**Background**
Hospital laboratories isolate plasma from blood by hand: spin, open, pipette, spin again, label. The work is slow, and tubes get mixed up. We are a small firm building laboratory equipment to order, one customer at a time. We want an enclosed SCARA robot workcell that does this job unattended. We expect to build 25 a year.

**Goals**
- Take at least ten capped blood tubes per loading and finish at least ten specimens an hour, each with two ten-minute spins.
- Spin chilled, at 3,000 g or more.
- Transfer up to 4 ml of plasma without disturbing the cells. Every plasma tube carries its specimen's identity.
- Carry 2 kg at the robot's tool, so that customers can later have it move full racks.
- Let people load it standing, with tubes between 700 and 1,000 mm above the floor.
- Let used tips, which are infectious, be taken away without reaching over specimens.
- Let our own workshop repair the arm for ten years.

**Constraints**
- Tubes: 16 x 100 mm (ISO 6710), 106 mm long with their 19 mm twist-off caps. Finished tubes leave in racks with the microplate footprint, 127.76 x 85.48 mm (ANSI/SLAS 1-2004).
- Room: at most 1,600 mm wide, 1,700 mm deep and 2,250 mm high with doors shut, over everything that stands out except the supply lines. At most 650 kg.
- Supply: 230 V from a 16 A socket, 3,100 W at most; compressed air at 6 bar.
- Doors stay locked until arm and rotor stand still. ISO 10218-2 applies to the cell, IEC 61010-2-020 to the centrifuge.
- Outer surfaces are wiped daily with alcohol-based disinfectant.
- Parts and assembly together should cost no more than €90,000 a cell.

---

**What a specimen asks of the cell**

1. **Batch of twelve.** One rack holds 12 blood tubes, a second 12 empty plasma tubes. At ten an hour a batch may take 72 min. Two spins with run-up and braking take about 30, which leaves 42 min / 12 = 210 s of handling a specimen. So the arm need not be very quick: I ask for a 90° swing in 1 s.

2. **Buy the centrifuge.** Developing a rotor to IEC 61010-2-020 for 25 cells a year would not fit the cost aim. The bought unit is chilled, takes 16 tubes in four buckets and has its own bolted hatch. At 4,700 rpm and 175 mm radius it gives 492² x 0.175 / 9.81 = 4,300 g.

**Where the centrifuge and the arm stand**

3. **Centrifuge under the deck.** It is 605 mm high. On the deck it would reach 1,380 mm, and the arm's second link passes at 1,152. Beside the cell, its 440 mm would make the width 1,846 mm, over the limit. So it stands on four rubber mounts, directly over two floor members, and rises 41 mm through the deck under a low platform.

4. **Arm near the middle of the deck.** From the rear wall, the front racks would be over a metre away. From the middle, links of 325 and 300 mm reach 625 mm, and the farthest tube is at 583. With the elbow folded to 142° the inner limit is 205 mm; the nearest tip is at 211. Hanging the arm from the roof would put its side forces on posts 1,175 mm tall. On the deck, a cross member runs right under it.

5. **A 150 mm riser and 250 mm of lift.** With the lift at the top, a carried tube's foot is at 919 mm, and tubes in the deck's racks end at 905. Without the riser it would hang below the deck surface. Picking from a bucket takes the lift to -227 mm; it ends at -238. There the gripper dips into the 140 mm port with just under 5 mm of room, so its jaws must be turned square to the pocket's offset.

**An arm that we can repair**

6. **Build it from catalogue components.** A complete bought arm saves engineering but ties ten years of repair to its maker. Shoulder and elbow share one cartridge layout: frameless motor, hollow shaft, size 25 strain-wave reducer at 51 to 1. Only the motors' length and power differ.

7. **Drives.** Estimated masses are 3.5 kg for the first link, 9.2 kg for the second and 3.3 kg for gripper and load.

| Axis | Needs | Has, rated |
|---|---|---|
| Shoulder | 4 kg m² stretched, both joints accelerating at 6.3 rad/s²: about 35 N m | 48 N m |
| Elbow | the same case: about 16 N m | 24 N m |
| Lift | 4.3 kg x 9.81 = 42 N | 125 N; the brake holds 0.6 x 1.5 x 2π / 0.02 = 283 N, as the roll motor's brake keeps the quill from turning |
| Roll | cap torque, about 0.6 N m | 3.4 N m |
| Pipette traverse | 0.07 kg m² x 13 rad/s² = 0.9 N m | 4 N m |
| Pipette lift | 0.7 kg: 7 N, and the push that seats a tip, to be measured | 80 N |

8. **Cast links.** The first link is a closed beam, 70 x 42 mm with 6 mm walls, which cannot be milled from outside in one piece. Sand-cast A356 needs only a pattern and a core. The shoulder carries about 70 N m of dead weight: 70,000 / 13,700 mm³ = 5 MPa in the beam. Casting and stiffness set the walls.

9. **Lift and roll on one quill.** A ball screw spline with two rotating nuts does both. Without power a loaded quill could turn, and so sink onto a hand although the lift's brake holds: 42 x 0.02 / 2π = 0.13 N m drives it, against only the belts' and motor's friction. So the roll motor has a built-in spring-applied brake, which holds 0.32 x 60 / 18 x 64 / 18 = 3.8 N m at the quill. This motor is 40 mm longer than the lift's and leaves 9 mm under the arm's cover. At the bottom, a split collar on the quill's neck meets a polyurethane ring 1.5 mm past the lowest point. The ring's 9.2 cm³ should absorb about 12 J; I estimate a runaway at 11 J, a thin margin that is to be tested.

10. **Slim fingers.** At 100 N a jaw, 28 mm below the middle of the 5 mm foot, the weakest section, at the first countersunk screw hole, sees at most 2,800 / 21 = 133 MPa, about half of 6061's yield. Millions of grips could still crack it at the hole's edge: its fatigue life has to be worked out, and the foot thickened if that falls short.

**Opening, pipetting and naming tubes**

11. **A pipette of its own.** On the arm it would carry wet tips over the racks. Instead it swings 135° about a column, over tip holder, tube platter and waste. The 5 ml pump covers the 4 ml asked for.

12. **See, read, label.** Plasma level varies with each patient, so the arm shows each spun tube to a camera before a backlight. A code reader and a labeller keep the identity.

13. **Air clamp for decapping.** A 16 mm cylinder gives about 100 N after its spring. With friction of 0.5 at the pad and 0.2 at the wall, the tube resists 100 x 8 x 0.7 = 0.56 N m.

**Guard and frame**

14. **Slotted 50 mm profile**, sawn to length, with 12 corner blocks: no welding jig, and panels screw on. Cabinet panels are 1.5 mm stainless 304, for the disinfectant. Panes are 6 mm polycarbonate, as acrylic would crack under a blow from the arm.

15. **Locks.** Six magnetic locks and a foot lock at the meeting stiles hold five doors. The safety relay frees them only when the centrifuge reports standstill.

**Cables and hoses**

16. Four cables pass through the hollow shoulder and elbow as a greased harness, 12.5 mm across in 16 mm tubes. Three clips hold it. With about 526 and 466 mm free, it twists 125 / 0.526 = 238 and 142 / 0.466 = 305°/m, so it needs cable rated ±360°/m. The gripper's cable arches through a conduit and down the quill. Roll turns it by ±360° over about 1.2 m, or 300°/m, so it needs the same rating and must lie free from gland to plug. One air hose serves the clamp.

**Making**
- Sawn: profiles, door bars, riser tube, and corner blocks, which are then bored.
- Laser-cut: 15 mm deck, station plate, most brackets; panels are also folded.
- Sand-cast and milled: base and both links.
- Turned: cartridge housings and shafts, column, nests.
- Milled: fingers, nut housing.
- Printed in PA12: arm covers and racks, as 25 a year pays for no mould.
- Bought: centrifuge, reducers, motors, ball screw spline, gripper, pump, linear stage, controls, locks.

**Assembly and service**
1. Bolt up plinth, floor, lower posts and feet; add panels, cabinet doors and deck frame.
2. Fit the controls, waste bin and deck with its riser.
3. Lower the centrifuge through the deck; fit the platform and the bench-built pipetting station.
4. Bolt the base to the riser, then the bench-built arm to the shoulder. Clip the harness untwisted, with both joints at mid-range; fit covers and gripper.
5. Add racks, upper posts, panes, doors, roof, cover strips and screen.

To remove the centrifuge, take off roof and platform and hoist it out. The screen must swing out before the side door opens.

**Check against the brief**
- Ten tubes a loading: met, 12.
- Ten specimens an hour: to be tested.
- 3,000 g, chilled: met by rating, 4,300 g.
- 4 ml: met by rating. Leaving the cells undisturbed: to be tested.
- Identity: met in layout; reading and labelling to be tested.
- 2 kg: the drives suffice; the reducer bearing's tilting load is to be confirmed.
- Loading height: met, racks on the deck at 775 mm, tube tops at 905; in the output rack they end at 964 plus the thickness of its floor, which may be up to 30 mm, as the raised fingers end at 997.
- Waste: met; the bin comes out through the right cabinet door.
- Repair: met in layout. Bonded motors are changed with their housings and shafts, and bought parts must be stocked.
- Tubes and output rack: met for racks up to 60 mm high, as the seat is at 858 mm and a carried tube's foot at 919; the seat is 128.4 x 86.1 mm. Caps tighter than about 0.56 N m will slip, and the table of drives reckons with 0.6: the clamp needs a larger cylinder, and its hold is to be tested.
- Size: met, 1,406 x 1,536 x 2,003 mm over screen, buttons, isolator, glands and screw heads.
- Mass: estimated at 550 kg, to be weighed.
- Power: 1,500 + 1,100 + 480 = 3,080 W, 13.4 A at a power factor of 1. The 16 A socket suffices only if that factor stays above 3,080 / 3,680 = 0.84, which the makers' data must confirm. The power supply's own loss may use up the last 20 W, as at full load it would have to be 480 / 500 = 96% efficient. So the controller must cap the arm's power while the centrifuge runs, and 3,100 W is to be tested.
- Locked doors: with power, the release waits for the rotor, but a cabinet door's one lock holds only 250 N, which a hard pull can beat. So this isn't met until stronger locks are chosen by ISO 14119. Nothing reports the arm's standstill, so the relay's delay must outlast its stop: to be tested. Missed in a power cut: the six locks keep only 30 N each while the unbraked arm coasts. These and the foot lock must give way to locks that a spring bolts and only power frees. They need a release by tool for long power cuts, and their fit on rails and stiles is to be worked out. The rotor's hatch stays bolted.
- Standards: to be assessed, including a blow on the panes.
- Wiping: met in layout. Deck and roof rails and one outer face of each post have slots, which would need a brush if left open. 20 catalogue cover strips close them flush, so that a cloth suffices. How long the polycarbonate stands the disinfectant is to be tested.
- Cost: not costed, so €90,000 is still open; parts and assembly hours must be added up before release. Standard profile, sand-casting, printing, the shared cartridge and the bought centrifuge serve it.

More weak spots:
- A carried tube clears the pipette tips by only 1 mm, so the controller leads it round those racks.
- It cannot pass over tubes in the output rack, so the controller fills the places farthest from the way in first.
- The cabinet doors are locked only at the top, so a pull at the bottom can bend them open. Each needs a second lock there, which the model lacks.

To the buyer: the model that follows doesn't yet show the new locks or the clamp's larger cylinder. I won't release the cell for building until they are in it.

design.py (build123d, millimetres) builds the pieces and their assembly, and ends with product, the parts list, where each made piece names the folder of its shop programs. Its other words: bodies: what moves as one, the first standing still; joins: how the copies of a body hold; joints: a tree, each at 0 in the pose drawn; stops: copies that meet at the end of a range; couples: gears, screws, belts and cables; cables: drawn only; order: each copy with the way it comes from, and how far; show: about six seconds of the product at work; yearly: how many are made in a year; spec: the ratings, loads, sizes and flows of such a product; drives: what moves each axis; tools: tool points with their payload. Part 1 of 6:

FILE: design.py
"""Enclosed SCARA workcell that isolates plasma from blood tubes."""

import math
from contextlib import contextmanager
from functools import cache

from build123d import *


# ---------------------------------------------------------------- frame
WIDTH, DEPTH, HEIGHT = 1320, 1450, 2000
BAR = 50  # the slotted profile
HALF = BAR / 2
SLOT = 8.2
CLEARANCE_Z, DECK_Z = 100, 775
PLINTH_MID, DECK_MID, ROOF_MID = CLEARANCE_Z + HALF, DECK_Z - HALF, HEIGHT - HALF
POST_X, POST_Y = WIDTH / 2 - HALF, DEPTH / 2 - HALF
SPAN_X, SPAN_Y = WIDTH - 2 * BAR, DEPTH - 2 * BAR
CABINET_H, GUARD_H = DECK_MID - PLINTH_MID - BAR, ROOF_MID - DECK_MID - BAR
CABINET_MID, GUARD_MID = (PLINTH_MID + DECK_MID) / 2, (DECK_MID + ROOF_MID) / 2
BLOCK_WALL, BLOCK_HEAD_ROOM = 8, 10
FOOT_D, FOOT_H = 68, 16
DECK_T, FLOOR_T, ROOF_T, HANGER_T = 15, 6, 4, 8
MEMBER_DROP = DECK_T  # cross members lie this far under their rails
HANGER_PITCH = 90
DECK_MEMBERS, FLOOR_MEMBERS = (-600, -100, 120), (-400, 210, 580)
CLEAT_X, CLEAT_PITCH, CLEAT_T, CLEAT_H = (-450, 0, 450), 70, 25, 30  # they carry the deck behind the centrifuge
POST_LOCK_Z, POST_CORE_R = 28, 12
MEMBER_SCREW_X = 560
FLOOR_Z = PLINTH_MID + HALF - MEMBER_DROP + FLOOR_T
ROOF_SCREW_X, ROOF_SCREW_Y = 590, 610

# ---------------------------------------------------------------- panels, glazing and doors
SHEET, BEND_R = 1.5, 1.5
TRAY_SIDE, TRAY_DEEP, SEAM = 20, 35, 3
FASCIA_W = 540
LEFT_PANEL_W = SPAN_Y - FASCIA_W - 4 * SEAM
FASCIA_Y, LEFT_PANEL_Y = SPAN_Y / 2 - SEAM - FASCIA_W / 2, -SPAN_Y / 2 + SEAM + LEFT_PANEL_W / 2
FASCIA_PLATE_W, VENT_H, CONTROL_PLATE_H = 450, 328, 216
VENT_Z, CONTROL_PLATE_Z = 328, 603
VENT_HOLE, VENT_PITCH, VENT_COUNT = 8, (12, 10.4), (28, 24)
CONSOLE_W, CONSOLE_H, CONSOLE_UP, CONSOLE_SCREW = 344, 102, 46, 162
PANE_T, PANE_BITE, SLOT_DEEP = 6, 9, 13  # a fixed pane grows into the soft floor of its gasket
DOOR_T, DOOR_BAR, DOOR_GROOVE, DOOR_SILL = 20, 25, 8, 8
DOOR_GAP, MEETING_GAP, PIVOT_IN, LEAF_T = 5, 2, 10, 3.5
DOOR_LIFT = LEAF_T + 1
DOOR_W = SPAN_X / 2 - DOOR_GAP - MEETING_GAP
GLAZED_H, CABINET_DOOR_H = GUARD_H - 2 * DOOR_LIFT, CABINET_H - 2 * DOOR_LIFT
PIVOT_X, PIVOT_Y = SPAN_X / 2 - DOOR_GAP - PIVOT_IN, -DEPTH / 2 + PIVOT_IN
DOOR_SWING = 115
HANDLE_Z, HANDLE_PITCH = 1362, 60
LOCK_AT, SIDE_LOCK_AT, LOCK_PITCH, LOCK_FACE, TARGET_T = 70, 130, 60, 5, 4
FOOT_LOCK_W, FOOT_LOCK_H, FOOT_LOCK_PITCH, FOOT_LOCK_FLANGE, FOOT_LOCK_FACE = 50, 30, 30, 4, -12  # behind the meeting stiles
ISOLATOR_X, ISOLATOR_Z, ISOLATOR_SCREW = 400, 440, 38
UPRIGHT, UPRIGHT_WALL, UPRIGHT_Y, SHOE_H = 30, 5, -20, 20
UPRIGHT_BORE = UPRIGHT - 2 * UPRIGHT_WALL
HINGE_OFF, HINGE_BACK, HINGE_REACH, HINGE_PITCH = 7, 16, 26, 60
SIDE_HINGE_Z, SCREEN_HINGE_Z = (865, 1860), (1270, 1420)
SIDE_DOOR_W, SIDE_DOOR_H, SIDE_STILE_H = 615, GUARD_H - 10, GUARD_H - 2 * SHOE_H  # its edge swings past the screen's hinges
JAMB_T, CHANNEL_T, JAMB_SCREW_Z = 15, 20, (900, 1120, 1560, 1850)
JAMB_LOCK_Z, JAMB_LOCK_IN, JAMB_LEAD_Z, PANE_STOP_AT = 1285, 7, 1210, (48, 1240)  # behind the screen
SCREEN_W, SCREEN_H, SCREEN_T, SCREEN_Z, SCREEN_OUT, SCREEN_LEAD_Z = 555, 335, 50, 1345, 285, 830
VESA = 100  # VESA 100, M4
FAN_AT, FAN_SCREWS, INLET_AT, STOP_AT = (-350, 60), 136, (-520, -200), (-620, 230)
EXHAUST_Z, EXHAUST_W, EXHAUST_H = 380, 230, 200
EXHAUST_SLOT, EXHAUST_PITCH, EXHAUST_ROWS = 8, 13, 15
EDGE_BREAK = 0.3  # cut edges that a hand meets, on pieces too large to tumble
MAINS_PLUG_XY, MAINS_PLUG_R = (420, 830), 28

# ---------------------------------------------------------------- arm
SHOULDER_XY, LINK_1, LINK_2 = (20, -90), 325, 300
SHOULDER_ZERO, SHOULDER_POSE, ELBOW_POSE = 180, 25, 105
SHOULDER_RANGE, ELBOW_RANGE, ROLL_RANGE = 125, 142, 360
LIFT_STROKE, LIFT_UP = 250, 12  # the quill's free length, and how much of it is left upward
LIFT_DOWN = LIFT_UP - LIFT_STROKE
RISER, RISER_H, RISER_WALL, RISER_PLATE_T, RISER_BOLTS = 140, 130, 10, 20, 104
FOOT_BOLTS, FOOT_T, FOOT_DOWEL = 150, 15, 74  # four M8 on a 150 square and two dowels of 6
DOWEL_SEAT, DOWEL_SLOT_L, DOWEL_SLOT_DEEP = 6.02, 10, 7  # one dowel places the foot; the other, in a slot, only clocks it
BASE_H, BASE_R, BASE_BACK, BASE_WALL, BASE_TOP = 119, 56, 90, 6, 14
BASE_STOP_R, BASE_STOP_ANGLE = 72, 13
REAR_PLATE_Z, REAR_PLATE_SCREWS, PLUG_Y = 62, (66, 56), 16
LINK_1_H, BOSS_R, BOSS_ROOM_R, BEAM_W, BEAM_Z, LINK_WALL, LINK_FLOOR = 62, 59, 46, 70, 12, 6, 12
CAP_SCREW_R, LINK_GAP, OUTPUT_SINK = 52, 7, 3
LINK_2_H, TAIL_R, NOSE_R, NOSE_X, NOSE_Y, TUB_WALL, TUB_FLOOR, TUB_START = 43, 60, 26, 320, 21, 5, 10, 60
ELBOW_STOP_X = 72

# joint cartridge, size 25; z = 0 is the face between reducer and motor
GEAR_RATIO = 51
RING_D, RING_H, RING_SCREW_R = 110, 24, 51
RING_SEAT_D = RING_D + 0.1
OUTPUT_D, OUTPUT_Z, OUTPUT_SCREW_R = 85, -34, 38.5
WAVE_Z, WAVE_SCREW_R = (-33, -21), 16.5
FLANGE_T, HOUSING_D, HOUSING_H, STATOR_D, STATOR_Z = 8, 82, 60, 68, 14
END_CAP_T, END_SCREW_R, READ_HEAD_R = 10, 37.5, 30
SHAFT_BORE, CABLE_TUBE_D, CABLE_TUBE_L, TUBE_SEAL_T = 19, 18, 127, 4
SHOULDER_STACK, ELBOW_STACK = 32, 20

# harness: the four cables that pass through shoulder and elbow
HARNESS_D, HARNESS_BEND_R = 12.5, 25
LOOP_DROP, LOOP_OUT, LOOP_ANGLE, LOOP_HOLE = 135, 59, -120, 100  # it hangs in a loop under the base, inside the riser
CLIP_BORE, CLIP_D, CLIP_W, CLIP_T, CLIP_REACH = 12, 15, 9, 1, 17  # reach: from the screw to the harness
CLIP_OUT, CLIP_POST_H, CLIP_STUD = 30, 18, 5  # out: from a joint's axis to its clip
ELBOW_CLIP_TURN, BASE_CLIP_TURN = 30, -30

# lift and roll drives; heights from the underside of the second link
BELT_PITCH, PULLEY_W, WIDE_PULLEY_W, PULLEY_PILOT = 3, 11, 17, 28  # for belts 9 and 15 wide
LIFT_TEETH, ROLL_TEETH_1, ROLL_TEETH_2, LEAD = (32, 48), (18, 60), (18, 64), 20
ROLL_2_Z, ROLL_1_Z, LIFT_Z, PINION_HUB_H = 21, 40, 52, 7
LIFT_MOTOR_X, ROLL_MOTOR_X, IDLER_X = 82, 140, 198
DRIVE_Z, DRIVE_T, DRIVE_POSTS, BELT_TAKE_UP = 65, 5, (36, 72), 3
MOTOR_PILOT, MOTOR_SCREW_R = 30, 23  # 40 mm servo flange
BRAKE_SCREW_R, BRAKE_ANGLES, BRAKE_ROOM_D, BRAKE_ROOM_Z = 24, (75, 180, 285), 63, 38
QUILL_D, QUILL_BORE, QUILL_Z = 25, 16, (-67, 362)
NECK_D, NECK_L, QUILL_HEAD = 23, 8, 3  # the quill's upper end, as its maker grinds it for the stop collar
COLLAR_D, COLLAR_H, COLLAR_LAND, COLLAR_GAP, COLLAR_SCREW = 42, 10, 7.5, 1, (17, 5)
COLLAR_Z = QUILL_Z[1] - QUILL_HEAD - COLLAR_LAND
BUFFER_BORE, BUFFER_H, BUFFER_SEAT_H, BUFFER_SKIRT, NUT_PROUD = 28, 12, 5, 5, 1
NUT_D, NUT_FLANGE_D, NUT_SCREW_R, SLEEVE_D, SLEEVE_SCREW_R = 56, 72, 32, 42, 17
NUT_HOUSING_H, NUT_HOUSING_ROOF, NUT_HOUSING_DOWELS = 64, 8, [(-18, 36), (-18, -36)]
NUT_HOUSING_SCREWS = [(29, 29), (29, -29), (-27, 35), (-27, -35)]

# cover of the second link
COVER_WALL, HOOD_STEP, HOOD_EDGE, WELL_Z = 3, 1.5, 10, 108
CROWN = [(-64, 177, 56), (-12, 201, 60), (40, 215, 58), (92, 217, 56), (144, 208, 54), (196, 190, 52), (248, 164, 50), (300, 134, 48), (352, 105, 46)]  # x, top, half width
WAIST = [(-64, 152), (350, 97)]
TAIL_SEAM_X, HOOD_SEAM_X = -21, 100  # the front cover has to fit the printer
COVER_SCREW_X, COVER_SCREW_Z = (110, 245), 33
TAIL_SCREW_X, TAIL_SCREW_Z, HOOD_SCREW = -28, (78, 106, 134), (91, 195)
HATCH_PAD_X, HATCH_PAD_Z, PAD_SCREWS, BOARD_POSTS = 66, 219, (48, 62), (32, 42)
CONDUIT_D, CONDUIT_FOOT, CONDUIT_LEAN = 24, (-22, 0, 199), 21
CONDUIT_WAY = [(-75, 405), (-46, 498), (20, 546), (100, 558), (200, 536), (271, 476)]
BOARD_T, BOARD_POST_H = 1.6, 25

# gripper; heights from the lower end of the quill
TOOL_HUB_H, TOOL_PLATE_T, TOOL_HUB_SCREW_R, GRIPPER_SCREWS = 27, 22, 19.5, (70, 28)
GRIPPER_H, JAW_H, JAW_X, JAW_STROKE, JAW_W = 35, 8, 44, 8, 30
FINGER_L, FINGER_W, FINGER_T, FINGER_PAD, SEATING_ROD_L = 43, 12, 5, 9, 14
OVERTRAVEL = 2.5  # each jaw meets a tube this far before its stop, and so closes on a tip as well
PAD_T = 1.5
TUBE_D, TUBE_L, CAP_D, CAP_H = 16, 106, 19, 18  # specimen tube 16 x 100 (ISO 6710), with its cap

# ---------------------------------------------------------------- deck and stations
PLATFORM_X, PLATFORM_Y, PLATFORM_R, PLATFORM_WALL_H, PLATFORM_T = (-628, -90), (175, 672), 20, 50, 6
PLATFORM_Z = DECK_Z + PLATFORM_WALL_H + PLATFORM_T
PLATFORM_POSTS = [(-590, 210), (-590, 645), (-125, 645)]
ROTOR_XY, BUCKET_R, BUCKET_ANGLE = (-312, 395), 110, -42
CASE_X, CASE_Y, CASE_GAP, MOUNT_IN = (-235, 205), (-205, 205), 10, 20  # the centrifuge about its rotor, and its room to sway
HATCH_D, HATCH_STROKE, BOLT_STROKE = 140, 150, 8
HATCH_FRAME_XY, HATCH_FRAME = (-204, 320), (214, 160)  # longer to the left, where a bucket stops
MOUNTS = [(ROTOR_XY[0] + x, y) for x in (CASE_X[0] + MOUNT_IN, CASE_X[1] - MOUNT_IN) for y in FLOOR_MEMBERS[1:]]
BACKLIGHT_XY = (300, 465)
CAMERA_POST_XY, CAMERA_POST, CAMERA_POST_H, POST_FOOT_H, CAMERA_ARM_DIP = (-255, 450), 34, 390, 18, 26
KNOB_XY = (-365, 400)
STATION_X, STATION_Y, STATION_T, SPACER_H = (50, 600), (-650, -255), 10, 65
STATION_Z = DECK_Z + SPACER_H + STATION_T
SPACERS, SPACER_PITCH = [(175, -638, 0), (480, -638, 0), (62, -555, 90), (175, -268, 0), (480, -268, 0)], 150
COLUMN_XY, COLUMN_D, COLUMN_SEAT_Z, COLUMN_TOP, COLUMN_SCREW_R = (345, -350), 48, 12, 223, 36
PIPETTE_R, PIPETTE_SWING, PIPETTE_LIFT, SPINNER_ANGLE = 190, 135, 180, 70
SWING_HUB_H, SWING_ARM_T, STAGE_X, STAGE_SCREWS, CARRIAGE_Z = 42, 14, 123, (50, 180), 240
PUMP_LOOP_X, PUMP_LOOP_LEGS, PUMP_LOOP_SAG = 69, (15, 59), 50  # the loop in the pump's lead, from the stage's middle and back
NEMA = 31  # NEMA 17
SPINNER_SCREW_R, PLATTER_Z, PLATTER_T, PADDLE_AT = 65, 22, 10, (-24, 14)
TUBE_NEST_R, TUBE_NEST_ANGLE = 36, 60  # the platter brings two tubes from the arm to the pipette
TUBE_NEST_D, TUBE_NEST_RIM, TUBE_NEST_FLOOR = 22, 23, -22  # low enough for a carried tube to pass over
STAGING_ANGLE, EJECT_ANGLE, TIP_HOLDER_D, TIP_HOLDER_H = 120, 28, 14, 22  # on the pipette's arc
CLAMP_XY, CLAMP_H, CLAMP_FLOOR, CLAMP_AXIS_Z, CLAMP_STROKE = (255, -435), 36, -30, -15, 5  # under the station plate
WASTE_XY, WASTE_D, WASTE_SCREW_R, CHUTE_D = (535, -450), 140, 60, 90
NEST_XY, LOCATOR_XY, GUARD_PLATE_XY = (150, -525), (135, -385), (425, -350)
TOOL_STANDS, TOOL_STAND_H = [(0, -222), (88, -222)], 200
SENSOR_POST_XY, TUBE_SENSOR_XY, SENSOR_LEAD_XY, CABLE_POST_XY = (292, -555), (312, -545), (312, -515), (296, -312)
TABLE_OUTLINE = [(140, -195), (375, -195), (375, -10), (320, 80), (225, 60), (225, -90), (140, -90)]
TABLE_LEGS, LEG_H, LEG_PITCH, TABLE_T = [(200, -183), (318, -183), (292, 35)], 170, 86, 15
REEL_XY, REEL_MOTOR_SCREWS, REEL_SCREWS, REEL_CORE_D = (300, -130), 68, 40, 76
LABELLER_XY, ARM_GLANDS = (300, -28), [(200, -15), (165, -15)]
TABLE_GLAND, PLATFORM_GLAND, READER_GLAND, SCREEN_GLAND, LOCK_GLAND = (200, -145), (-180, 636), (25, 60), (-585, -20), (-585, -652)
TIP_RACKS, DIVIDER_RACKS, TUBE_RACKS = [(-274, -450), (-186, -450), (-160, -300)], [(-74, -445), (4, -445)], [(-397, -345), (-457, -345)]
TIP_BOXES = [(x, y) for x in (-410, -302, -194) for y in (26, -84)] + [(-410, -194), (-302, -194)]
RACK_L, RACK_H, RACK_PIN = 145, 85, 55
CONTROLLER_XY, BACKPLATE_XY, BIN_XY = (300, 380), (-100, -230), (470, -480)
PARTITION_AT, PARTITION_SIZE, PARTITION_FOOT, PARTITION_RELIEF = (335, -330), (270, 80, 480), 26, 10
DIN_RAIL_Z, FUSE_BOARD_AT, AIR_SET_AT, EARTH_AT = 380, (-170, 190), (150, 180), (-300, 270)
TERMINAL_RAIL_AT, RAIL_L, TERMINAL_RAIL_L = (-20, 100), 620, 160
DECK_EARTH_XY, FLOOR_EARTH_XY, FRAME_EARTH_X, PANEL_EARTH_Z = (-430, -300), (-200, -460), 525, 200

UP, DOWN, RIGHT, LEFT, BACK, FRONT = (0, 0, 1), (0, 0, -1), (1, 0, 0), (-1, 0, 0), (0, 1, 0), (0, -1, 0)
CUT, KEEP = Mode.SUBTRACT, Mode.INTERSECT
PITCH = {2.5: 0.45, 3: 0.5, 4: 0.7, 5: 0.8, 6: 1, 8: 1.25, 10: 1.5, 16: 2, 22: 1.5, 25: 1.5}
CLEAR = {3: 3.4, 4: 4.5, 5: 5.5, 6: 6.6, 8: 9}
FLAT_HEAD = 2.24  # ISO 10642 head, in diameters
ALU, EXTRUDED, SHEET_ALU, CAST_ALU, STAINLESS = "aluminium 6061-T6", "aluminium 6063-T6", "aluminium 5052-H32", "aluminium A356", "stainless steel 304"
BRIGHT, BLACK, DARK, GREY, WHITE = "aluminium", "#232324 paint", "#4b4b4c paint", "#a2a2a3 paint", "#ececec paint"


# ================================================================ features
def grid(wide, long, at=(0, 0)):
    return [(at[0] + i * wide / 2, at[1] + j * long / 2) for i in (-1, 1) for j in (-1, 1)]


def pair(apart, at=(0, 0), turn=0):
    return circle_of(apart / 2, 2, turn, at)


def circle_of(r, count, start=0, at=(0, 0)):
    return [polar(r, start + k * 360 / count, at) for k in range(count)]


def polar(r, angle, at=(0, 0)):
    return at[0] + r * math.cos(math.radians(angle)), at[1] + r * math.sin(math.radians(angle))


def level(spots, z):
    return [(x, y, z) for x, y in spots]


def facing(at, way, across=None):
    return Location(Plane(origin=at, z_dir=way, x_dir=across))


def disc(d, z0, z1, spots=((0, 0),), mode=Mode.ADD, plane=Plane.XY):
    with BuildSketch(plane.offset(z0)) as sketch:
        with Locations(*spots):
            Circle(d / 2)
    extrude(sketch.sketch, z1 - z0, mode=mode)


def slab(wide, long, z0, z1, spots=((0, 0),), r=0, mode=Mode.ADD, plane=Plane.XY):
    with BuildSketch(plane.offset(z0)) as sketch:
        with Locations(*spots):
            RectangleRounded(wide, long, r) if r else Rectangle(wide, long)
    extrude(sketch.sketch, z1 - z0, mode=mode)


def block(x, y, z, r=0, mode=Mode.ADD):
    slab(x[1] - x[0], y[1] - y[0], *z, [(sum(x) / 2, sum(y) / 2)], r, mode)


def prism(points, z0, z1, r=0, mode=Mode.ADD, plane=Plane.XY):
    with BuildSketch(plane.offset(z0)) as sketch:
        Polygon(*points, align=None)
        if r:
            fillet(sketch.vertices(), r)
    extrude(sketch.sketch, z1 - z0, dir=plane.z_dir, mode=mode)


def raised(face, z0, z1, mode=Mode.ADD, taper=0):
    extrude(face.moved(Pos(0, 0, z0)), abs(z1 - z0), dir=UP if z1 > z0 else DOWN, taper=taper, mode=mode, clean=False)


def chamfered(profile):
    """The corners (radius, z) of a profile; a third number chamfers that corner."""
    points = []
    for before, corner, after in zip(profile[-1:] + profile[:-1], profile, profile[1:] + profile[:1]):
        here = Vector(*corner[:2])
        points += [here + (Vector(*other[:2]) - here).normalized() * corner[2] for other in (before, after)] if len(corner) > 2 else [here]
    return [(p.X, p.Y) for p in points]


def turned(profile, mode=Mode.ADD):
    with BuildSketch(Plane.XZ) as sketch:
        Polygon(*chamfered(profile), align=None)
    revolve(sketch.sketch, Axis.Z, mode=mode)


def sleeve(bore, d, z0, z1, edge=0, mode=Mode.ADD):
    corners = [(bore / 2, z0), (d / 2, z0), (d / 2, z1), (bore / 2, z1)]
    turned([(*c, edge) if edge and c[0] else c for c in corners], mode)


def hull(circles):
    """The face that a taut band makes round circles (x, y, radius), given counter-clockwise."""
    ways = [math.degrees(math.atan2(b[1] - a[1], b[0] - a[0]) - math.acos((a[2] - b[2]) / math.dist(a[:2], b[:2]))) for a, b in zip(circles, circles[1:] + circles[:1])]
    edges = []
    for k, (x, y, r) in enumerate(circles):
        start, sweep, after = ways[k - 1], (ways[k] - ways[k - 1]) % 360, circles[(k + 1) % len(circles)]
        edges.append(Edge.make_three_point_arc(*(polar(r, start + sweep * t, (x, y)) for t in (0, 0.5, 1))))
        edges.append(Edge.make_line(polar(r, ways[k], (x, y)), polar(after[2], ways[k], after[:2])))
    return Face(Wire(edges))


def holes(spots, along, d, depth, tap=False, blind=False, sink=0, bore=None, ream=False):
    """Holes that start at spots. sink: the countersink's diameter; bore: the counterbore's diameter and depth."""
    r = d / 2
    side = [(sink / 2, 0), (r, sink / 2 - r)] if sink else [(bore[0] / 2, 0), (bore[0] / 2, bore[1]), (r, bore[1])] if bore else [(r, 0)]
    side.append((r, depth))
    if tap and blind:
        side += [(r - PITCH[d] / 2, depth), (r - PITCH[d] / 2, depth + 2 * PITCH[d])]
    side += [(0, side[-1][1] + 0.6 * side[-1][0] * blind), (0, 0)]
    tool = Solid.revolve(Face(Wire.make_polygon([(x, 0, z) for x, z in side])), 360, Axis.Z)
    add([tool.moved(facing(spot, along)) for spot in spots], mode=CUT)


def tapped(spots, along, size, depth, blind=True):
    holes(spots, along, size, depth, tap=True, blind=blind)


def cleared(spots, along, size, depth, head=None, sunk=0):
    """Clearance holes, for a "flat" head, or with a counterbore of depth sunk."""
    holes(spots, along, CLEAR[size], depth, sink=round(FLAT_HEAD * size + 0.05, 1) if head == "flat" else 0, bore=(1.5 * size + 2, sunk) if sunk else None)


def sockets(spots, along, d, depth):
    """Plain holes in a bought unit."""
    add([Solid.make_cylinder(d / 2, depth).moved(facing(spot, along)) for spot in spots], mode=CUT)


def threads(spots, along, d, depth, male=False, pitch=None):
    return [{"male": male, "d": d, "pitch": pitch or PITCH[d], "from": list(spot), "to": list(Vector(spot) + Vector(along) * depth)} for spot in spots]


PIECES = {}


def name_of(maker):
    return maker.__name__[5:].replace("_", " ").capitalize()


def made(material, finish, **more):
    def listed(maker):
        PIECES[name_of(maker)] = {"folder": maker.__name__[5:], "material": material, "finish": finish, **more}
        return maker
    return listed


def bought(what, finish, grams, **more):
    def listed(maker):
        PIECES[name_of(maker)] = {"bought": what, "finish": finish, "grams": grams, **more}
        return maker
    return listed


def tap_listed(name):
    """Cuts the tapped holes that a bought unit lists."""
    for thread in PIECES[name]["threads"]:
        way = Vector(thread["to"]) - Vector(thread["from"])
        if not thread["male"]:
            sockets([thread["from"]], way, thread["d"], way.length)


# ================================================================ standard parts
STANDARDS = {"Cap screw": "ISO4762", "Button screw": "ISO7380", "Flat screw": "ISO10642", "Set screw": "ISO4026", "Tapping screw": "TAPPING", "Dowel": "ISO2338"}
CAP_HEADS = {3: (5.5, 2.5), 4: (7, 3), 5: (8.5, 4), 6: (10, 5), 8: (13, 6)}  # head, key
BUTTON_HEADS = {3: (5.7, 2), 4: (7.6, 2.5), 5: (9.5, 3), 6: (10.5, 4), 8: (14, 5)}


def hexagon(across_flats, z0, z1, mode=Mode.ADD):
    prism(circle_of(across_flats / math.sqrt(3), 6), z0, z1, mode=mode)


def make_cap_screw(d, length):
    head, key = CAP_HEADS[d]
    with BuildPart() as p:
        turned([(0, -length), (d / 2, -length, d / 10), (d / 2, 0), (head / 2, 0), (head / 2, d, d / 10), (0, d)])
        hexagon(key, d / 2, d, CUT)
    return p.part


def make_button_screw(d, length):
    head, key = BUTTON_HEADS[d]
    with BuildPart() as p:
        turned([(0, -length), (d / 2, -length, d / 10), (d / 2, 0), (head / 2, 0), (head / 2, 0.1 * d), (0.4 * head, 0.35 * d), (0.22 * head, 0.55 * d), (0, 0.55 * d)])
        hexagon(key, 0.2 * d, d, CUT)
    return p.part


def make_flat_screw(d, length):
    with BuildPart() as p:
        turned([(0, -length), (d / 2, -length, d / 10), (d / 2, -(FLAT_HEAD - 1) * d / 2), (FLAT_HEAD * d / 2, 0), (0, 0)])
        hexagon(BUTTON_HEADS[d][1], -0.44 * d, 0, CUT)
    return p.part


def make_set_screw(d, length):
    with BuildPart() as p:
        turned([(0, -length), (d / 2, -length, d / 6), (d / 2, 0), (0, 0)])
        hexagon(d / 2, -d / 2, 0, CUT)
    return p.part


def make_tapping_screw(d, length):
    with BuildPart() as p:
        turned([(0, -length), (d / 2, -length, d / 4), (d / 2, 0), (2.8, 0), (2.8, 2.2, 0.9), (0, 2.2)])
        slab(3, 0.7, 1, 3, mode=CUT)
        slab(0.7, 3, 1, 3, mode=CUT)
    return p.part


def make_dowel(d, length):
    with BuildPart() as p:
        sleeve(0, d, 0, length, 0.5)
    return p.part


def slot_nut(d):
    with BuildPart() as p:
        slab(20, 17, -8.5, -4)
        slab(20, 8, -4, -1)
        disc(d, -9, 0, mode=CUT)
    return p.part


@bought("slot nut 8, M5", "zinc steel", 15, threads=threads([(0, 0, -1)], DOWN, 5, 7.5))
def make_slot_nut_m5():
    return slot_nut(5)


@bought("slot nut 8, M8", "zinc steel", 13, threads=threads([(0, 0, -1)], DOWN, 8, 7.5))
def make_slot_nut_m8():
    return slot_nut(8)


def tube_shape(bore, d, z0, z1, edge=0):
    with BuildPart() as p:
        sleeve(bore, d, z0, z1, edge)
    return p.part


BEARINGS = {"6804": (20, 23.8, 32, 7), "6805": (25, 28.8, 37, 7), "6806": (30, 34.5, 42, 7), "6900": (10, 13.8, 22, 6)}  # bore, inner ring, outside, width


def seat_r(number):
    """The radius of a lightly tight seat for the outer ring."""
    d = BEARINGS[number][2]
    return (d - (0.02 if d > 30 else 0.01)) / 2


def make_inner_ring(number):
    bore, split, _, width = BEARINGS[number]
    return tube_shape(bore, split, 0, width)


def make_outer_ring(number):
    _, split, d, width = BEARINGS[number]
    return tube_shape(split + 0.1, d, 0, width)


for number in BEARINGS:
    for part in ("Inner", "Outer"):
        PIECES[f"{part} ring {number}"] = {"bought": f"BEARING {number}"} if number != "6806" else {"bought": "deep-groove ball bearing 6806-2RS, 30 x 42 x 7", "finish": "steel", "grams": 12}


def hex_post(d, across_flats, length, stud):
    with BuildPart() as p:
        hexagon(across_flats, 0, length)
        disc(d, -stud, 0)
        disc(d, length - 2.5 * d, length, mode=CUT)
    return p.part


def post_threads(d, length, stud):
    return threads([(0, 0, 0)], DOWN, d, stud, True) + threads([(0, 0, length)], DOWN, d, 2.5 * d)


@bought("hexagon spacer M4 x 55, male-female", "zinc steel", 17, threads=post_threads(4, DRIVE_Z - TUB_FLOOR, 8))
def make_drive_post():
    return hex_post(4, 7, DRIVE_Z - TUB_FLOOR, 8)


@bought("hexagon spacer M3 x 25, male-female", "brass", 5, threads=post_threads(3, BOARD_POST_H, 3))
def make_board_post():
    return hex_post(3, 5.5, BOARD_POST_H, 3)


GROMMET, SMALL_GROMMET = 25, 18


def grommet(hole, bore, deep):
    with BuildPart() as p:
        turned([(bore / 2, -deep), (hole / 2 + 0.3, -deep, 0.5), (hole / 2 + 0.3, 0), (hole / 2 + 2.5, 0), (hole / 2 + 2.5, 2), (bore / 2, 2)])
    return p.part


@bought("push-in cable grommet 25", "black rubber", 4, material="TPE")
def make_grommet():
    return grommet(GROMMET, 20, 12)


@bought("push-in cable grommet 18", "black rubber", 1, material="TPE")
def make_small_grommet():
    return grommet(SMALL_GROMMET, 14.8, 5)


# ================================================================ frame
def profile(length, core, closed=False):
    """50 x 50 profile with slots of 8; closed leaves the face toward -y smooth."""
    room = [(-9.5, 21), (-9.5, 15), (-6.5, 12), (6.5, 12), (9.5, 15), (9.5, 21)]
    with BuildSketch() as section:
        RectangleRounded(BAR, BAR, 2)
        with PolarLocations(0, 4):
            Polygon(*room, align=None, mode=CUT)
        with PolarLocations(HALF - 2, 3 if closed else 4, angular_range=270 if closed else 360):
            Rectangle(5, SLOT, mode=CUT)
        with GridLocations(34.5, 34.5, 2, 2):
            RectangleRounded(9.5, 9.5, 1, mode=CUT)
        Circle(core / 2, mode=CUT)
    extrude(section.sketch, length)


def core_of(size):
    return round(size - PITCH[size] + 0.01, 1)


def tapped_profile(length, size, depth, closed=False):
    with BuildPart() as p:
        profile(length, core_of(size), closed)
        tapped([(0, 0, 0)], UP, size, depth, blind=False)
        tapped([(0, 0, length)], DOWN, size, depth, blind=False)
    return p.part


@made(EXTRUDED, BRIGHT)
def make_lower_post():
    return tapped_profile(CABINET_H, 16, 44, closed=True)


@made(EXTRUDED, BRIGHT)
def make_upper_post():
    with BuildPart() as p:
        profile(GUARD_H, core_of(16), closed=True)
        tapped([(0, 0, GUARD_H)], DOWN, 16, 44, blind=False)
        for side in (-1, 1):
            tapped([(side * POST_CORE_R, 0, POST_LOCK_Z)], (-side, 0, 0), 8, 7, blind=False)
    return p.part


@made(EXTRUDED, BRIGHT)
def make_front_rail():
    return tapped_profile(SPAN_X, 8, 22)


@made(EXTRUDED, BRIGHT)
def make_side_rail():
    return tapped_profile(SPAN_Y, 8, 22)


@made(EXTRUDED, BRIGHT)
def make_front_plinth():
    return tapped_profile(SPAN_X, 8, 22, closed=True)


@made(EXTRUDED, BRIGHT)
def make_side_plinth():
    return tapped_profile(SPAN_Y, 8, 22, closed=True)


@made(EXTRUDED, BRIGHT)
def make_cross_member():
    return tapped_profile(SPAN_X - 2 * HANGER_T, 8, 22)


def cover_strip(length):
    """Closes a slot flush with the profile; its two legs snap in behind the slot's lips."""
    with BuildPart() as p:
        slab(length - 1, SLOT, -4, 0)
        slab(length - 1, SLOT + 1, -5.5, -4)
        slab(length - 1, SLOT - 2.4, -5.5, -1.2, mode=CUT)
    return p.part


@bought("snap-in cover strip for slot 8, 1219 long", "#a2a2a3 plastic", 24, material="PP")
def make_front_strip():
    return cover_strip(SPAN_X)


@bought("snap-in cover strip for slot 8, 1349 long", "#a2a2a3 plastic", 26, material="PP")
def make_side_strip():
    return cover_strip(SPAN_Y)


@bought("snap-in cover strip for slot 8, 574 long", "#a2a2a3 plastic", 11, material="PP")
def make_lower_strip():
    return cover_strip(CABINET_H)


@bought("snap-in cover strip for slot 8, 1174 long", "#a2a2a3 plastic", 23, material="PP")
def make_upper_strip():
    return cover_strip(GUARD_H)


@made(ALU, BLACK)
def make_corner_block():
    with BuildPart() as p:
        slab(BAR, BAR, -HALF, HALF, r=2)
        holes([(0, 0, HALF)], DOWN, 16.5, BAR, bore=(25, BLOCK_HEAD_ROOM))
        holes([(-HALF, 0, 0)], RIGHT, CLEAR[8], BAR, bore=(14, BAR - BLOCK_WALL))
        holes([(0, -HALF, 0)], BACK, CLEAR[8], BAR, bore=(14, BAR - BLOCK_WALL))
    return p.part


@bought("cover plug 14", "#232324 plastic", 1, material="TPE")
def make_block_plug():
    return tube_shape(0, 14.3, -5, 0)


@bought("low-head cap screw DIN 7984 M16x70", "zinc steel", 135, threads=threads([(0, 0, -30)], DOWN, 16, 40, True))
def make_post_screw():
    with BuildPart() as p:
        turned([(0, -70), (8, -70, 1), (8, 0), (12, 0), (12, 9, 1), (0, 9)])
        hexagon(12, 3, 9, CUT)
    return p.part


PIECES["Foot nut"] = {"bought": "ISO4035 M16"}


@bought("post connector M16 for profile 50, with collar, hexagon and grooved spigot", "zinc steel", 175, threads=threads([(0, 0, -40)], DOWN, 16, 40, True))
def make_post_stud():
    """Its collar clamps the corner block to the lower post. Two cone screws in its groove draw the upper post down, standing square."""
    r, neck = core_of(16) / 2 - 0.1, 3.5
    groove = [(r, POST_LOCK_Z - 5.4), (neck, POST_LOCK_Z - 2), (neck, POST_LOCK_Z + 0.5), (r, POST_LOCK_Z + 0.5 + r - neck)]
    with BuildPart() as p:
        turned([(0, -80), (8, -80, 1), (8, -BLOCK_HEAD_ROOM), (12, -BLOCK_HEAD_ROOM), (12, -1, 1), (5, -1), (5, 14), (r, 14), *groove, (r, 45, 1), (0, 45)])
        hexagon(12, -1, 14)
    return p.part


@bought("cone-point set screw ISO 4027 M8 x 8", "zinc steel", 2, threads=threads([(0, 0, 0)], DOWN, 8, 5, True))
def make_cone_screw():
    with BuildPart() as p:
        turned([(0, -8), (1, -8), (4, -5), (4, 0), (0, 0)])
        hexagon(4, -3, 0, CUT)
    return p.part


def make_foot_nut():
    with BuildPart() as p:
        hexagon(24, 0, 8)
        disc(16, 0, 8, mode=CUT)
    return p.part


@bought("levelling foot M16 x 165, pad 68", "black plastic", 70)
def make_foot_pad():
    with BuildPart() as p:
        turned([(0, 0), (FOOT_D / 2, 0, 1), (FOOT_D / 2, FOOT_H, 3), (8, FOOT_H + 2), (8, 8), (0, 8)])
    return p.part


@bought("levelling foot M16 x 165, pad 68", "stainless steel", 280, threads=threads([(0, 0, 185)], DOWN, 16, 155, True))
def make_foot_stem():
    with BuildPart() as p:
        turned([(0, 8), (8, 8), (8, 185, 1), (0, 185)])
        hexagon(19, FOOT_H + 2, FOOT_H + 10)
    return p.part


@made(ALU, BRIGHT)
def make_hanger():  # carries a cross member on a rail's inner slot
    with BuildPart() as p:
        slab(HANGER_PITCH + 30, BAR, 0, HANGER_T, r=3)
        cleared([(0, 0, 0)], UP, 8, HANGER_T, "flat")
        cleared(level(pair(HANGER_PITCH, (0, MEMBER_DROP)), HANGER_T), DOWN, 8, HANGER_T)
    return p.part


@made(ALU, BRIGHT)
def make_deck_cleat():  # flat bar 30 x 25
    top = HALF - DECK_T
    with BuildPart() as p:
        block((-50, 50), (top - CLEAT_H, top), (0, CLEAT_T))
        cleared(level(pair(CLEAT_PITCH), CLEAT_T), DOWN, 8, CLEAT_T)
        tapped([(0, top, CLEAT_T / 2)], FRONT, 8, 16)
    return p.part


@made(ALU, BRIGHT)
def make_roof_bracket():  # angle 40 x 40 x 5
    with BuildPart() as p:
        prism([(0, 0), (40, 0), (40, 5), (5, 5), (5, 40), (0, 40)], -15, 15)
        cleared([(5, HALF - ROOF_T, 0)], LEFT, 5, 5)
        tapped([(SPAN_X / 2 - ROOF_SCREW_X, 0, 0)], BACK, 5, 5, blind=False)
    return p.part


@made(SHEET_ALU, GREY)
def make_roof():
    with BuildPart() as p:
        slab(SPAN_X - 1, SPAN_Y - 1, 0, ROOF_T, r=1)
        cleared(level(grid(2 * ROOF_SCREW_X, 2 * ROOF_SCREW_Y), ROOF_T), DOWN, 5, ROOF_T)
    return p.part


FLOOR_SCREWS = [(x, FLOOR_MEMBERS[0]) for x in (-MEMBER_SCREW_X, MEMBER_SCREW_X / 2)] + [(MEMBER_SCREW_X, y) for y in FLOOR_MEMBERS[1:]]
CONTROLLER_SCREWS = grid(400, 200, CONTROLLER_XY)
BACKPLATE_SCREWS = [(x, 30) for x in (-280, 0, 280)]
PARTITION_SCREWS = [(x, -PARTITION_FOOT / 2 - 2) for x in (40, PARTITION_SIZE[0] - 30)]


@made(SHEET_ALU, BRIGHT)
def make_cabinet_floor():
    with BuildPart() as p:
        slab(SPAN_X - 2, SPAN_Y - 2, 0, FLOOR_T, r=3)
        cleared(level(FLOOR_SCREWS + MOUNTS, FLOOR_T), DOWN, 8, FLOOR_T)
        feet = [(at[0] + x, at[1] + y) for at, screws in ((BACKPLATE_XY, BACKPLATE_SCREWS), (PARTITION_AT, PARTITION_SCREWS)) for x, y in screws]
        holes(level(CONTROLLER_SCREWS + feet + [FLOOR_EARTH_XY], 0), UP, 5, FLOOR_T, tap=True, sink=5 + 2 * EDGE_BREAK)  # their lower mouths lie open to the hand
    return p.part


# ================================================================ panels
def channel(across, deep, length, plane):
    """A sheet whose two edges are folded toward -z."""
    outer = BEND_R + SHEET
    with BuildSketch(plane) as section:
        with Locations((0, -deep)):
            RectangleRounded(across, 2 * deep, outer)
            RectangleRounded(across - 2 * SHEET, 2 * (deep - SHEET), BEND_R, mode=CUT)
        with Locations((0, -2 * deep)):
            Rectangle(2 * across, 2 * deep, mode=CUT)
    extrude(section.sketch, length / 2 - outer, both=True)


def tray(wide, high, deep):
    """A folded panel whose outer face is z = 0."""
    channel(high, deep, wide, Plane.YZ)
    channel(wide, TRAY_SIDE, high, Plane.XZ)


def panel_screws(wide):
    return -wide / 2 + 120, wide / 2 - 120


def fixed_panel(wide):
    tray(wide, CABINET_H, TRAY_DEEP)
    for side in (-1, 1):
        cleared([(x, side * CABINET_H / 2, -HALF) for x in panel_screws(wide)], (0, -side, 0), 5, SHEET)


def cabinet_door(hinge_side):
    tray(DOOR_W, CABINET_DOOR_H, DOOR_T)
    for side in (-1, 1):
        holes([(hinge_side * (DOOR_W / 2 - PIVOT_IN), side * CABINET_DOOR_H / 2, -PIVOT_IN)], (0, -side, 0), 8, SHEET)


@made(STAINLESS, "stainless steel")
def make_left_panel():
    with BuildPart() as p:
        fixed_panel(LEFT_PANEL_W)
    return p.part


@made(STAINLESS, "stainless steel")
def make_right_panel():
    with BuildPart() as p:
        fixed_panel(SPAN_Y - 2 * SEAM)
        disc(22.5, -SHEET, 0, [STOP_AT], CUT)  # 22 mm panel device
    return p.part


EXHAUST_AT = (-ROTOR_XY[0], EXHAUST_Z - CABINET_MID)
EXHAUST_SLOTS = [(EXHAUST_AT[0], EXHAUST_AT[1] + (k - (EXHAUST_ROWS - 1) / 2) * EXHAUST_PITCH) for k in range(EXHAUST_ROWS)]


@made(STAINLESS, "stainless steel")
def make_rear_panel():
    with BuildPart() as p:
        fixed_panel(SPAN_X - 2 * SEAM)
        slab(125, 125, -SHEET, 0, [FAN_AT], 2, CUT)
        disc(CLEAR[4], -SHEET, 0, grid(FAN_SCREWS, FAN_SCREWS, FAN_AT), CUT)
        disc(25.2, -SHEET, 0, pair(50, INLET_AT), CUT)
        slab(EXHAUST_W, EXHAUST_SLOT, -SHEET, 0, EXHAUST_SLOTS, 3, CUT)
    return p.part


@bought("foam air sleeve 230 x 200, self-adhesive", "black rubber", 90, material="EPDM foam")
def make_exhaust_sleeve():  # leads the centrifuge's warm air out of the cabinet
    long = DEPTH / 2 - SHEET - ROTOR_XY[1] - CASE_Y[1]
    with BuildPart() as p:
        slab(EXHAUST_W + 30, EXHAUST_H + 30, 0, long, r=15)
        slab(EXHAUST_W, EXHAUST_H, 0, long, r=3, mode=CUT)
    return p.part


def plate_screws(high):
    return [(x, side * (high / 2 - 14)) for x in (-FASCIA_PLATE_W / 2 + 12, 0, FASCIA_PLATE_W / 2 - 12) for side in (-1, 1)]


FASCIA_PLATES = [(VENT_H, VENT_Z - CABINET_MID), (CONTROL_PLATE_H, CONTROL_PLATE_Z - CABINET_MID)]
FASCIA_NUTS = [(x, y + up) for high, up in FASCIA_PLATES for x, y in plate_screws(high)]


@made(STAINLESS, "stainless steel")
def make_fascia_frame():
    with BuildPart() as p:
        fixed_panel(FASCIA_W)
        for high, up in FASCIA_PLATES:
            slab(FASCIA_PLATE_W - 60, high - 50, -SHEET, 0, [(0, up)], 6, CUT)
        disc(5.4, -SHEET, 0, FASCIA_NUTS, CUT)
    return p.part


PIECES["Clinch nut"] = {"bought": "CLINCH M4", "material": "hardened stainless steel A286", "finish": "stainless steel"}  # the grade for stainless sheet


def make_clinch_nut():
    with BuildPart() as p:
        turned([(2, -0.9), (2.7, -0.9), (2.7, 0), (3.95, 0), (3.95, 2), (2, 2)])
    return p.part


def vent_holes():
    (across, up), (columns, rows) = VENT_PITCH, VENT_COUNT
    return [((i - (columns - 1) / 2 + (j % 2) / 2 - 0.25) * across, (j - (rows - 1) / 2) * up) for j in range(rows) for i in range(columns)]


@made(STAINLESS, "stainless steel")
def make_vent_plate():
    wires = [Wire.make_circle(d / 2, Plane((x, y, 0))) for d, spots in ((VENT_HOLE, vent_holes()), (CLEAR[4], plate_screws(VENT_H))) for x, y in spots]
    with BuildPart() as p:
        raised(Face(Wire.make_rect(FASCIA_PLATE_W, VENT_H), wires), 0, SHEET)
    return p.part


@made(STAINLESS, "stainless steel")
def make_control_plate():
    with BuildPart() as p:
        slab(FASCIA_PLATE_W, CONTROL_PLATE_H, 0, SHEET, r=1)
        slab(301, 61, 0, SHEET, [(0, CONSOLE_UP - 10)], 3, CUT)
        disc(CLEAR[4], 0, SHEET, plate_screws(CONTROL_PLATE_H) + pair(2 * CONSOLE_SCREW, (0, CONSOLE_UP - 10)), CUT)
    return p.part


@bought("centrifuge control panel 24 V", "#3a3a3b plastic", 600, threads=threads(level(pair(2 * CONSOLE_SCREW), 0), UP, 4, 6))
def make_console():
    with BuildPart() as p:
        slab(CONSOLE_W, CONSOLE_H - 4, 0, 8, [(0, 4)], 6)
        slab(300, 60, -35, 0, r=3)
        slab(290, 20, 6, 8, [(0, 32)], 3, CUT)
        slab(56, 34, 4, 8, [(85, -8)], 8, CUT)
        disc(18, 8, 11, [(-110, -20), (140, -26), (140, 2)])
        disc(10, 8, 10, [(-40, -20), (5, -24), (-65, 8), (15, 8)])
        tap_listed("Console")
    return p.part

@bought("display window of the centrifuge control panel", "#c8c8c8 plastic", 15)
def make_console_display():
    with BuildPart() as p:
        slab(289.8, 19.8, 6, 8, [(0, 32)], 3)
    return p.part


PIECES["Console display"]["bought"] = PIECES["Console"]["bought"]
DOOR_MID_X = MEETING_GAP + DOOR_W / 2


@made(STAINLESS, "stainless steel")
def make_left_door():
    with BuildPart() as p:
        cabinet_door(-1)
    return p.part


def isolator_cutout(z0, z1, at):
    disc(61, z0, z1, [at], CUT)
    disc(CLEAR[4], z0, z1, pair(2 * ISOLATOR_SCREW, at), CUT)


@made(STAINLESS, "stainless steel")
def make_right_door():
    with BuildPart() as p:
        cabinet_door(1)
        isolator_cutout(-SHEET, 0, (ISOLATOR_X - DOOR_MID_X, ISOLATOR_Z - CABINET_MID))
    return p.part


@made(SHEET_ALU, GREY)
def make_isolator_plate():
    with BuildPart() as p:
        slab(174, 214, 0, 4, [(0, -6)], 6)
        isolator_cutout(0, 4, (0, 0))
    return p.part


ISOLATOR = "door-mounted main isolator 230 V 25 A, two poles, enclosed, with detents"


@bought(ISOLATOR, "black plastic", 260, threads=threads(level(pair(2 * ISOLATOR_SCREW), 0), UP, 4, 8))
def make_isolator():
    with BuildPart() as p:
        turned([(0, -60), (30, -60), (30, 0), (46, 0), (46, 10), (40, 18), (8, 18), (8, -20), (0, -20)])
        prism([(-3, 3), (-3, -20), (20, -20), (20, 3)], -20, -10, mode=CUT)
        tap_listed("Isolator")
    return p.part


@bought(ISOLATOR, "black plastic", 90)
def make_isolator_handle():
    with BuildPart() as p:
        turned([(0, -19.9), (7.95, -19.9), (7.95, 18.1), (34, 18.1), (26, 34), (24, 52, 3), (4, 52), (4, 51), (0, 51)])
        block((-18, 18), (-100, 0), (30, 50), 6)
        block((-3, 3), (-17, 0), (-19.9, -10.1))
    return p.part


DOOR_CABLE_X, DOOR_CABLE_IN = (155, 175), 40


@bought("double cable clamp 11 on an adhesive stand-off", "black plastic", 18, material="PA6")
def make_door_cable_clamp():
    with BuildPart() as p:
        block((145, 185), (-8, 8), (-DOOR_CABLE_IN - 10, -SHEET), 2)
        sockets([(x, -8, -DOOR_CABLE_IN) for x in DOOR_CABLE_X], BACK, 11, 16)
    return p.part


@bought("filter fan 150, 24 V 8 W, 100 m3/h", GREY, 450, threads=threads(level(grid(FAN_SCREWS, FAN_SCREWS), 0), UP, 4, 8))
def make_filter_fan():
    with BuildPart() as p:
        slab(152, 152, 0, 12, r=6)
        slab(124, 124, -45, 0, r=3)
        disc(112, -45, 6, mode=CUT)
        slab(110, 7, 6, 12, [(0, y) for y in range(-48, 49, 12)], mode=CUT)
        tap_listed("Filter fan")
    return p.part


@bought("emergency stop button 22 mm, two NC contacts, with lock nut", "#c0281e plastic", 70, threads=threads([(0, 0, 0)], DOWN, 22, 12, True))
def make_stop_button():
    with BuildPart() as p:
        turned([(0, -40), (10, -40), (10, -12), (11, -12), (11, 0), (15, 0), (15, 14), (20, 14), (20, 26, 4), (0, 28)])
    return p.part


def lock_nut(d):
    with BuildPart() as p:
        hexagon(d + 7, 0, 5)
        disc(d, 0, 5, mode=CUT)
    return p.part


@bought("lock nut M22 x 1.5", "black plastic", 3, threads=threads([(0, 0, 0)], UP, 22, 5))
def make_lock_nut_m22():
    return lock_nut(22)


@bought("lock nut M25 x 1.5", "black plastic", 4, threads=threads([(0, 0, 0)], UP, 25, 5))
def make_lock_nut_m25():
    return lock_nut(25)


@bought("cable gland M25 x 1.5", "black plastic", 20, threads=threads([(0, 0, 0)], DOWN, 25, 10, True))
def make_inlet_gland():
    with BuildPart() as p:
        turned([(7, -10), (12.5, -10), (12.5, 0), (16, 0), (16, 22), (12, 30), (7, 30)])
    return p.part


# ================================================================ glazing and doors
GASKET_SHORT = 30  # of the opening, so that the strips clear the corner blocks
LEFT_PANE_W = SPAN_Y / 2 - UPRIGHT_Y - UPRIGHT / 2 - CHANNEL_T
LEFT_PANE_Y = (SPAN_Y - LEFT_PANE_W) / 2


def fixed_pane(opening):
    """Sits in the slots; its corners are cut away for the corner blocks."""
    side, top, notch = opening / 2 + PANE_BITE, GUARD_H / 2 + PANE_BITE, 2 * PANE_BITE + 2
    edge = [(side - notch, -top), (side, notch - top), (side, top - notch), (side - notch, top)]
    prism(edge + [(-x, -y) for x, y in edge], -PANE_T / 2, PANE_T / 2)


@made("PC", "clear")
def make_rear_pane():
    with BuildPart() as p:
        fixed_pane(SPAN_X)
    return p.part


@made("PC", "clear")
def make_right_pane():
    with BuildPart() as p:
        fixed_pane(SPAN_Y)
    return p.part


PANE_STOP = (LEFT_PANE_Y - PANE_STOP_AT[0], PANE_STOP_AT[1] - GUARD_MID)


@made("PC", "clear")
def make_left_pane():
    with BuildPart() as p:
        fixed_pane(LEFT_PANE_W)
        disc(22.5, -PANE_T / 2, PANE_T / 2, [PANE_STOP], CUT)  # 22 mm panel device
    return p.part


def gasket(opening):
    """A soft U that fills the slot and grips the pane's edge."""
    with BuildPart() as p:
        slab(opening - GASKET_SHORT, SLOT, -SLOT_DEEP, 0)
        slab(opening, PANE_T - 0.8, -PANE_BITE, 0, mode=CUT)
    return p.part


@bought("clip-on pane gasket for slot 8 and 6 mm, 1145 long", "#b4b4b6 rubber", 55, material="TPE")
def make_post_gasket():
    return gasket(GUARD_H)


@bought("clip-on pane gasket for slot 8 and 6 mm, 1190 long", "#b4b4b6 rubber", 57, material="TPE")
def make_rear_gasket():
    return gasket(SPAN_X)


@bought("clip-on pane gasket for slot 8 and 6 mm, 1320 long", "#b4b4b6 rubber", 63, material="TPE")
def make_right_gasket():
    return gasket(SPAN_Y)


@bought("clip-on pane gasket for slot 8 and 6 mm, 630 long", "#b4b4b6 rubber", 30, material="TPE")
def make_left_gasket():
    return gasket(LEFT_PANE_W)


DOOR_BAR_L = DOOR_W - 2 * DOOR_BAR
DOOR_PANE_H = GLAZED_H - DOOR_BAR + DOOR_GROOVE - 3.5


@made("PC", "clear")
def make_door_pane():
    with BuildPart() as p:
        slab(DOOR_BAR_L + 2 * DOOR_GROOVE - 1, DOOR_PANE_H, -PANE_T / 2, PANE_T / 2)
    return p.part


def side_hinge_screws(heights):
    return [(HINGE_REACH, z + k * HINGE_PITCH / 2) for z in heights for k in (-1, 1)]


@made("PC", "clear")
def make_side_door():
    with BuildPart() as p:
        block((0, SIDE_DOOR_W - DOOR_BAR + DOOR_GROOVE - 0.5), (-SIDE_DOOR_H / 2, SIDE_DOOR_H / 2), (0, PANE_T), 3)
        cleared(level(side_hinge_screws([z - GUARD_MID for z in SIDE_HINGE_Z]), PANE_T), DOWN, 5, PANE_T)
    return p.part


def door_bar(length):
    """Edge profile for a 6 mm pane; its core takes the pivot bushes."""
    block((-PIVOT_IN, DOOR_BAR - PIVOT_IN), (-DOOR_T / 2, DOOR_T / 2), (0, length), 2)
    slab(2 * DOOR_GROOVE, PANE_T + 0.2, 0, length, [(DOOR_BAR - PIVOT_IN, 0)], mode=CUT)
    disc(8, 0, length, mode=CUT)


@made(EXTRUDED, BLACK)
def make_hinge_stile():
    with BuildPart() as p:
        door_bar(GLAZED_H)
    return p.part


@made(EXTRUDED, BLACK)
def make_side_stile():  # keeps the side door's free edge straight between its two locks
    with BuildPart() as p:
        door_bar(SIDE_STILE_H)
    return p.part


HANDLE_UP = HANDLE_Z - DECK_Z - DOOR_LIFT


@made(EXTRUDED, BLACK)
def make_meeting_stile():
    with BuildPart() as p:
        door_bar(GLAZED_H)
        cleared([(0, DOOR_T / 2, HANDLE_UP + k * HANDLE_PITCH / 2) for k in (-1, 1)], FRONT, 4, DOOR_T)
    return p.part


@made(EXTRUDED, BLACK)
def make_door_head():
    with BuildPart() as p:
        door_bar(DOOR_BAR_L)
    return p.part


@made(EXTRUDED, BLACK)
def make_door_sill():
    with BuildPart() as p:
        block((0, DOOR_SILL), (-5.1, 5.1), (0, DOOR_BAR_L), 0.5)
        slab(2 * (DOOR_SILL - 3), PANE_T + 0.2, 0, DOOR_BAR_L, [(DOOR_SILL, 0)], mode=CUT)
    return p.part


@made(ALU, BLACK)
def make_door_handle():
    with BuildPart() as p:
        block((-8, 56), (-60, 60), (18, 26), 18)
        slab(16, HANDLE_PITCH + 20, 0, 18, [(1, 0)], 6)
        tapped(level(pair(HANDLE_PITCH, turn=90), 0), UP, 4, 12)
    return p.part


PIVOT_HINGE = "concealed pivot hinge, pin 6"


@bought(PIVOT_HINGE, "stainless steel", 18)
def make_pivot_leaf():
    with BuildPart() as p:
        block((-9, 9), (-8, HALF - 2), (0, LEAF_T), 3)
        disc(6, LEAF_T, LEAF_T + 8, [(0, HALF - PIVOT_IN)])
        cleared([(0, 0, LEAF_T)], DOWN, 5, LEAF_T, "flat")
    return p.part


@bought("flanged plain bearing 6 x 8 x 6", "black plastic", 1, material="acetal (POM)")
def make_pivot_bush():
    with BuildPart() as p:
        turned([(3.04, -5), (4.02, -5, 0.3), (4.02, 0), (6, 0), (6, 0.8), (3.04, 0.8)])
    return p.part


@bought("magnetic guard lock with safety switch, 24 V 0.15 A, 250 N, and 30 N by permanent magnet when released", "black plastic", 110)
def make_guard_lock():
    with BuildPart() as p:
        block((-45, 45), (-23, LOCK_FACE), (0, 20), 2)
        block((-24, 24), (LOCK_FACE - TARGET_T, LOCK_FACE), (0, 20), mode=CUT)
        sockets(level(pair(LOCK_PITCH), 0), UP, CLEAR[5], 20)
    return p.part


def lock_target(reach):
    """What the lock's magnet pulls on: the doors themselves aren't magnetic."""
    with BuildPart() as p:
        block((-22, 22), (LOCK_FACE - TARGET_T, LOCK_FACE + reach), (8.5, 19.5), 1)
    return p.part


@bought("coded iron target for the guard lock", "zinc steel", 15)
def make_lock_target():
    return lock_target(0)


@bought("coded iron target for the guard lock, on a stand-off", "zinc steel", 30)
def make_cabinet_lock_target():
    return lock_target(DOOR_T - SHEET)


@bought("magnetic guard lock for double doors, with a safety switch for each, 24 V 0.15 A, 125 N a door", "black plastic", 90)
def make_foot_lock():  # holds the glazed doors' lower corners
    across = (-FOOT_LOCK_W / 2, FOOT_LOCK_W / 2)
    with BuildPart() as p:
        block(across, (-HALF, LOCK_FACE), (0, FOOT_LOCK_FLANGE), 2)
        block(across, (-HALF, FOOT_LOCK_FACE), (FOOT_LOCK_FLANGE, FOOT_LOCK_H), 2)
        chamfer(p.edges().group_by(Axis.Z)[-1], 1)
        sockets(level(pair(FOOT_LOCK_PITCH), 0), UP, CLEAR[5], FOOT_LOCK_FLANGE)
    return p.part


@bought("coded iron target for the double-door lock", "blackened steel", 42)
def make_foot_lock_target():
    with BuildPart() as p:
        block((-9, 9), (FOOT_LOCK_FACE, LOCK_FACE), (10, FOOT_LOCK_H - 2), 1)
    return p.part


HINGE = "friction hinge 100 with a stop at 90 degrees"


@bought(HINGE, "stainless steel", 110)
def make_hinge_leaf():
    with BuildPart() as p:
        block((-14, HINGE_BACK + 7), (-HINGE_OFF, 4 - HINGE_OFF), (-50, 50))
        block((-14, -8), (-HINGE_OFF, 1), (-56, 56))
        for side in (-1, 1):
            disc(9, *sorted((side * 25.1, side * 50)))
            block((-14, -8), (1, 5), sorted((side * 51, side * 56)))
        disc(4, -50, 50)
        sockets([(HINGE_BACK, -HINGE_OFF, k * HINGE_PITCH / 2) for k in (-1, 1)], BACK, CLEAR[5], 4)
    return p.part


@bought(HINGE, "stainless steel", 110, threads=threads([(1, HINGE_REACH, k * HINGE_PITCH / 2) for k in (-1, 1)], RIGHT, 5, 4))
def make_hinge_wing():
    with BuildPart() as p:
        block((1, 5), (5, 38), (-50, 50))
        fillet(p.edges().filter_by(Axis.X).group_by(Axis.Y)[-1], 12)
        prism([(0, 0), (2.5, 0), (5, 5), (1, 5)], -25, 25)
        disc(5.8, -25, 25)
        disc(4.06, -25, 25, mode=CUT)
        tap_listed("Hinge wing")
    return p.part


UPRIGHT_LEADS = [(-1, SCREEN_Z), (1, SCREEN_LEAD_Z), (1, JAMB_LEAD_Z)]
JAMB_SCREWS = [z - DECK_Z - SHOE_H for z in JAMB_SCREW_Z]
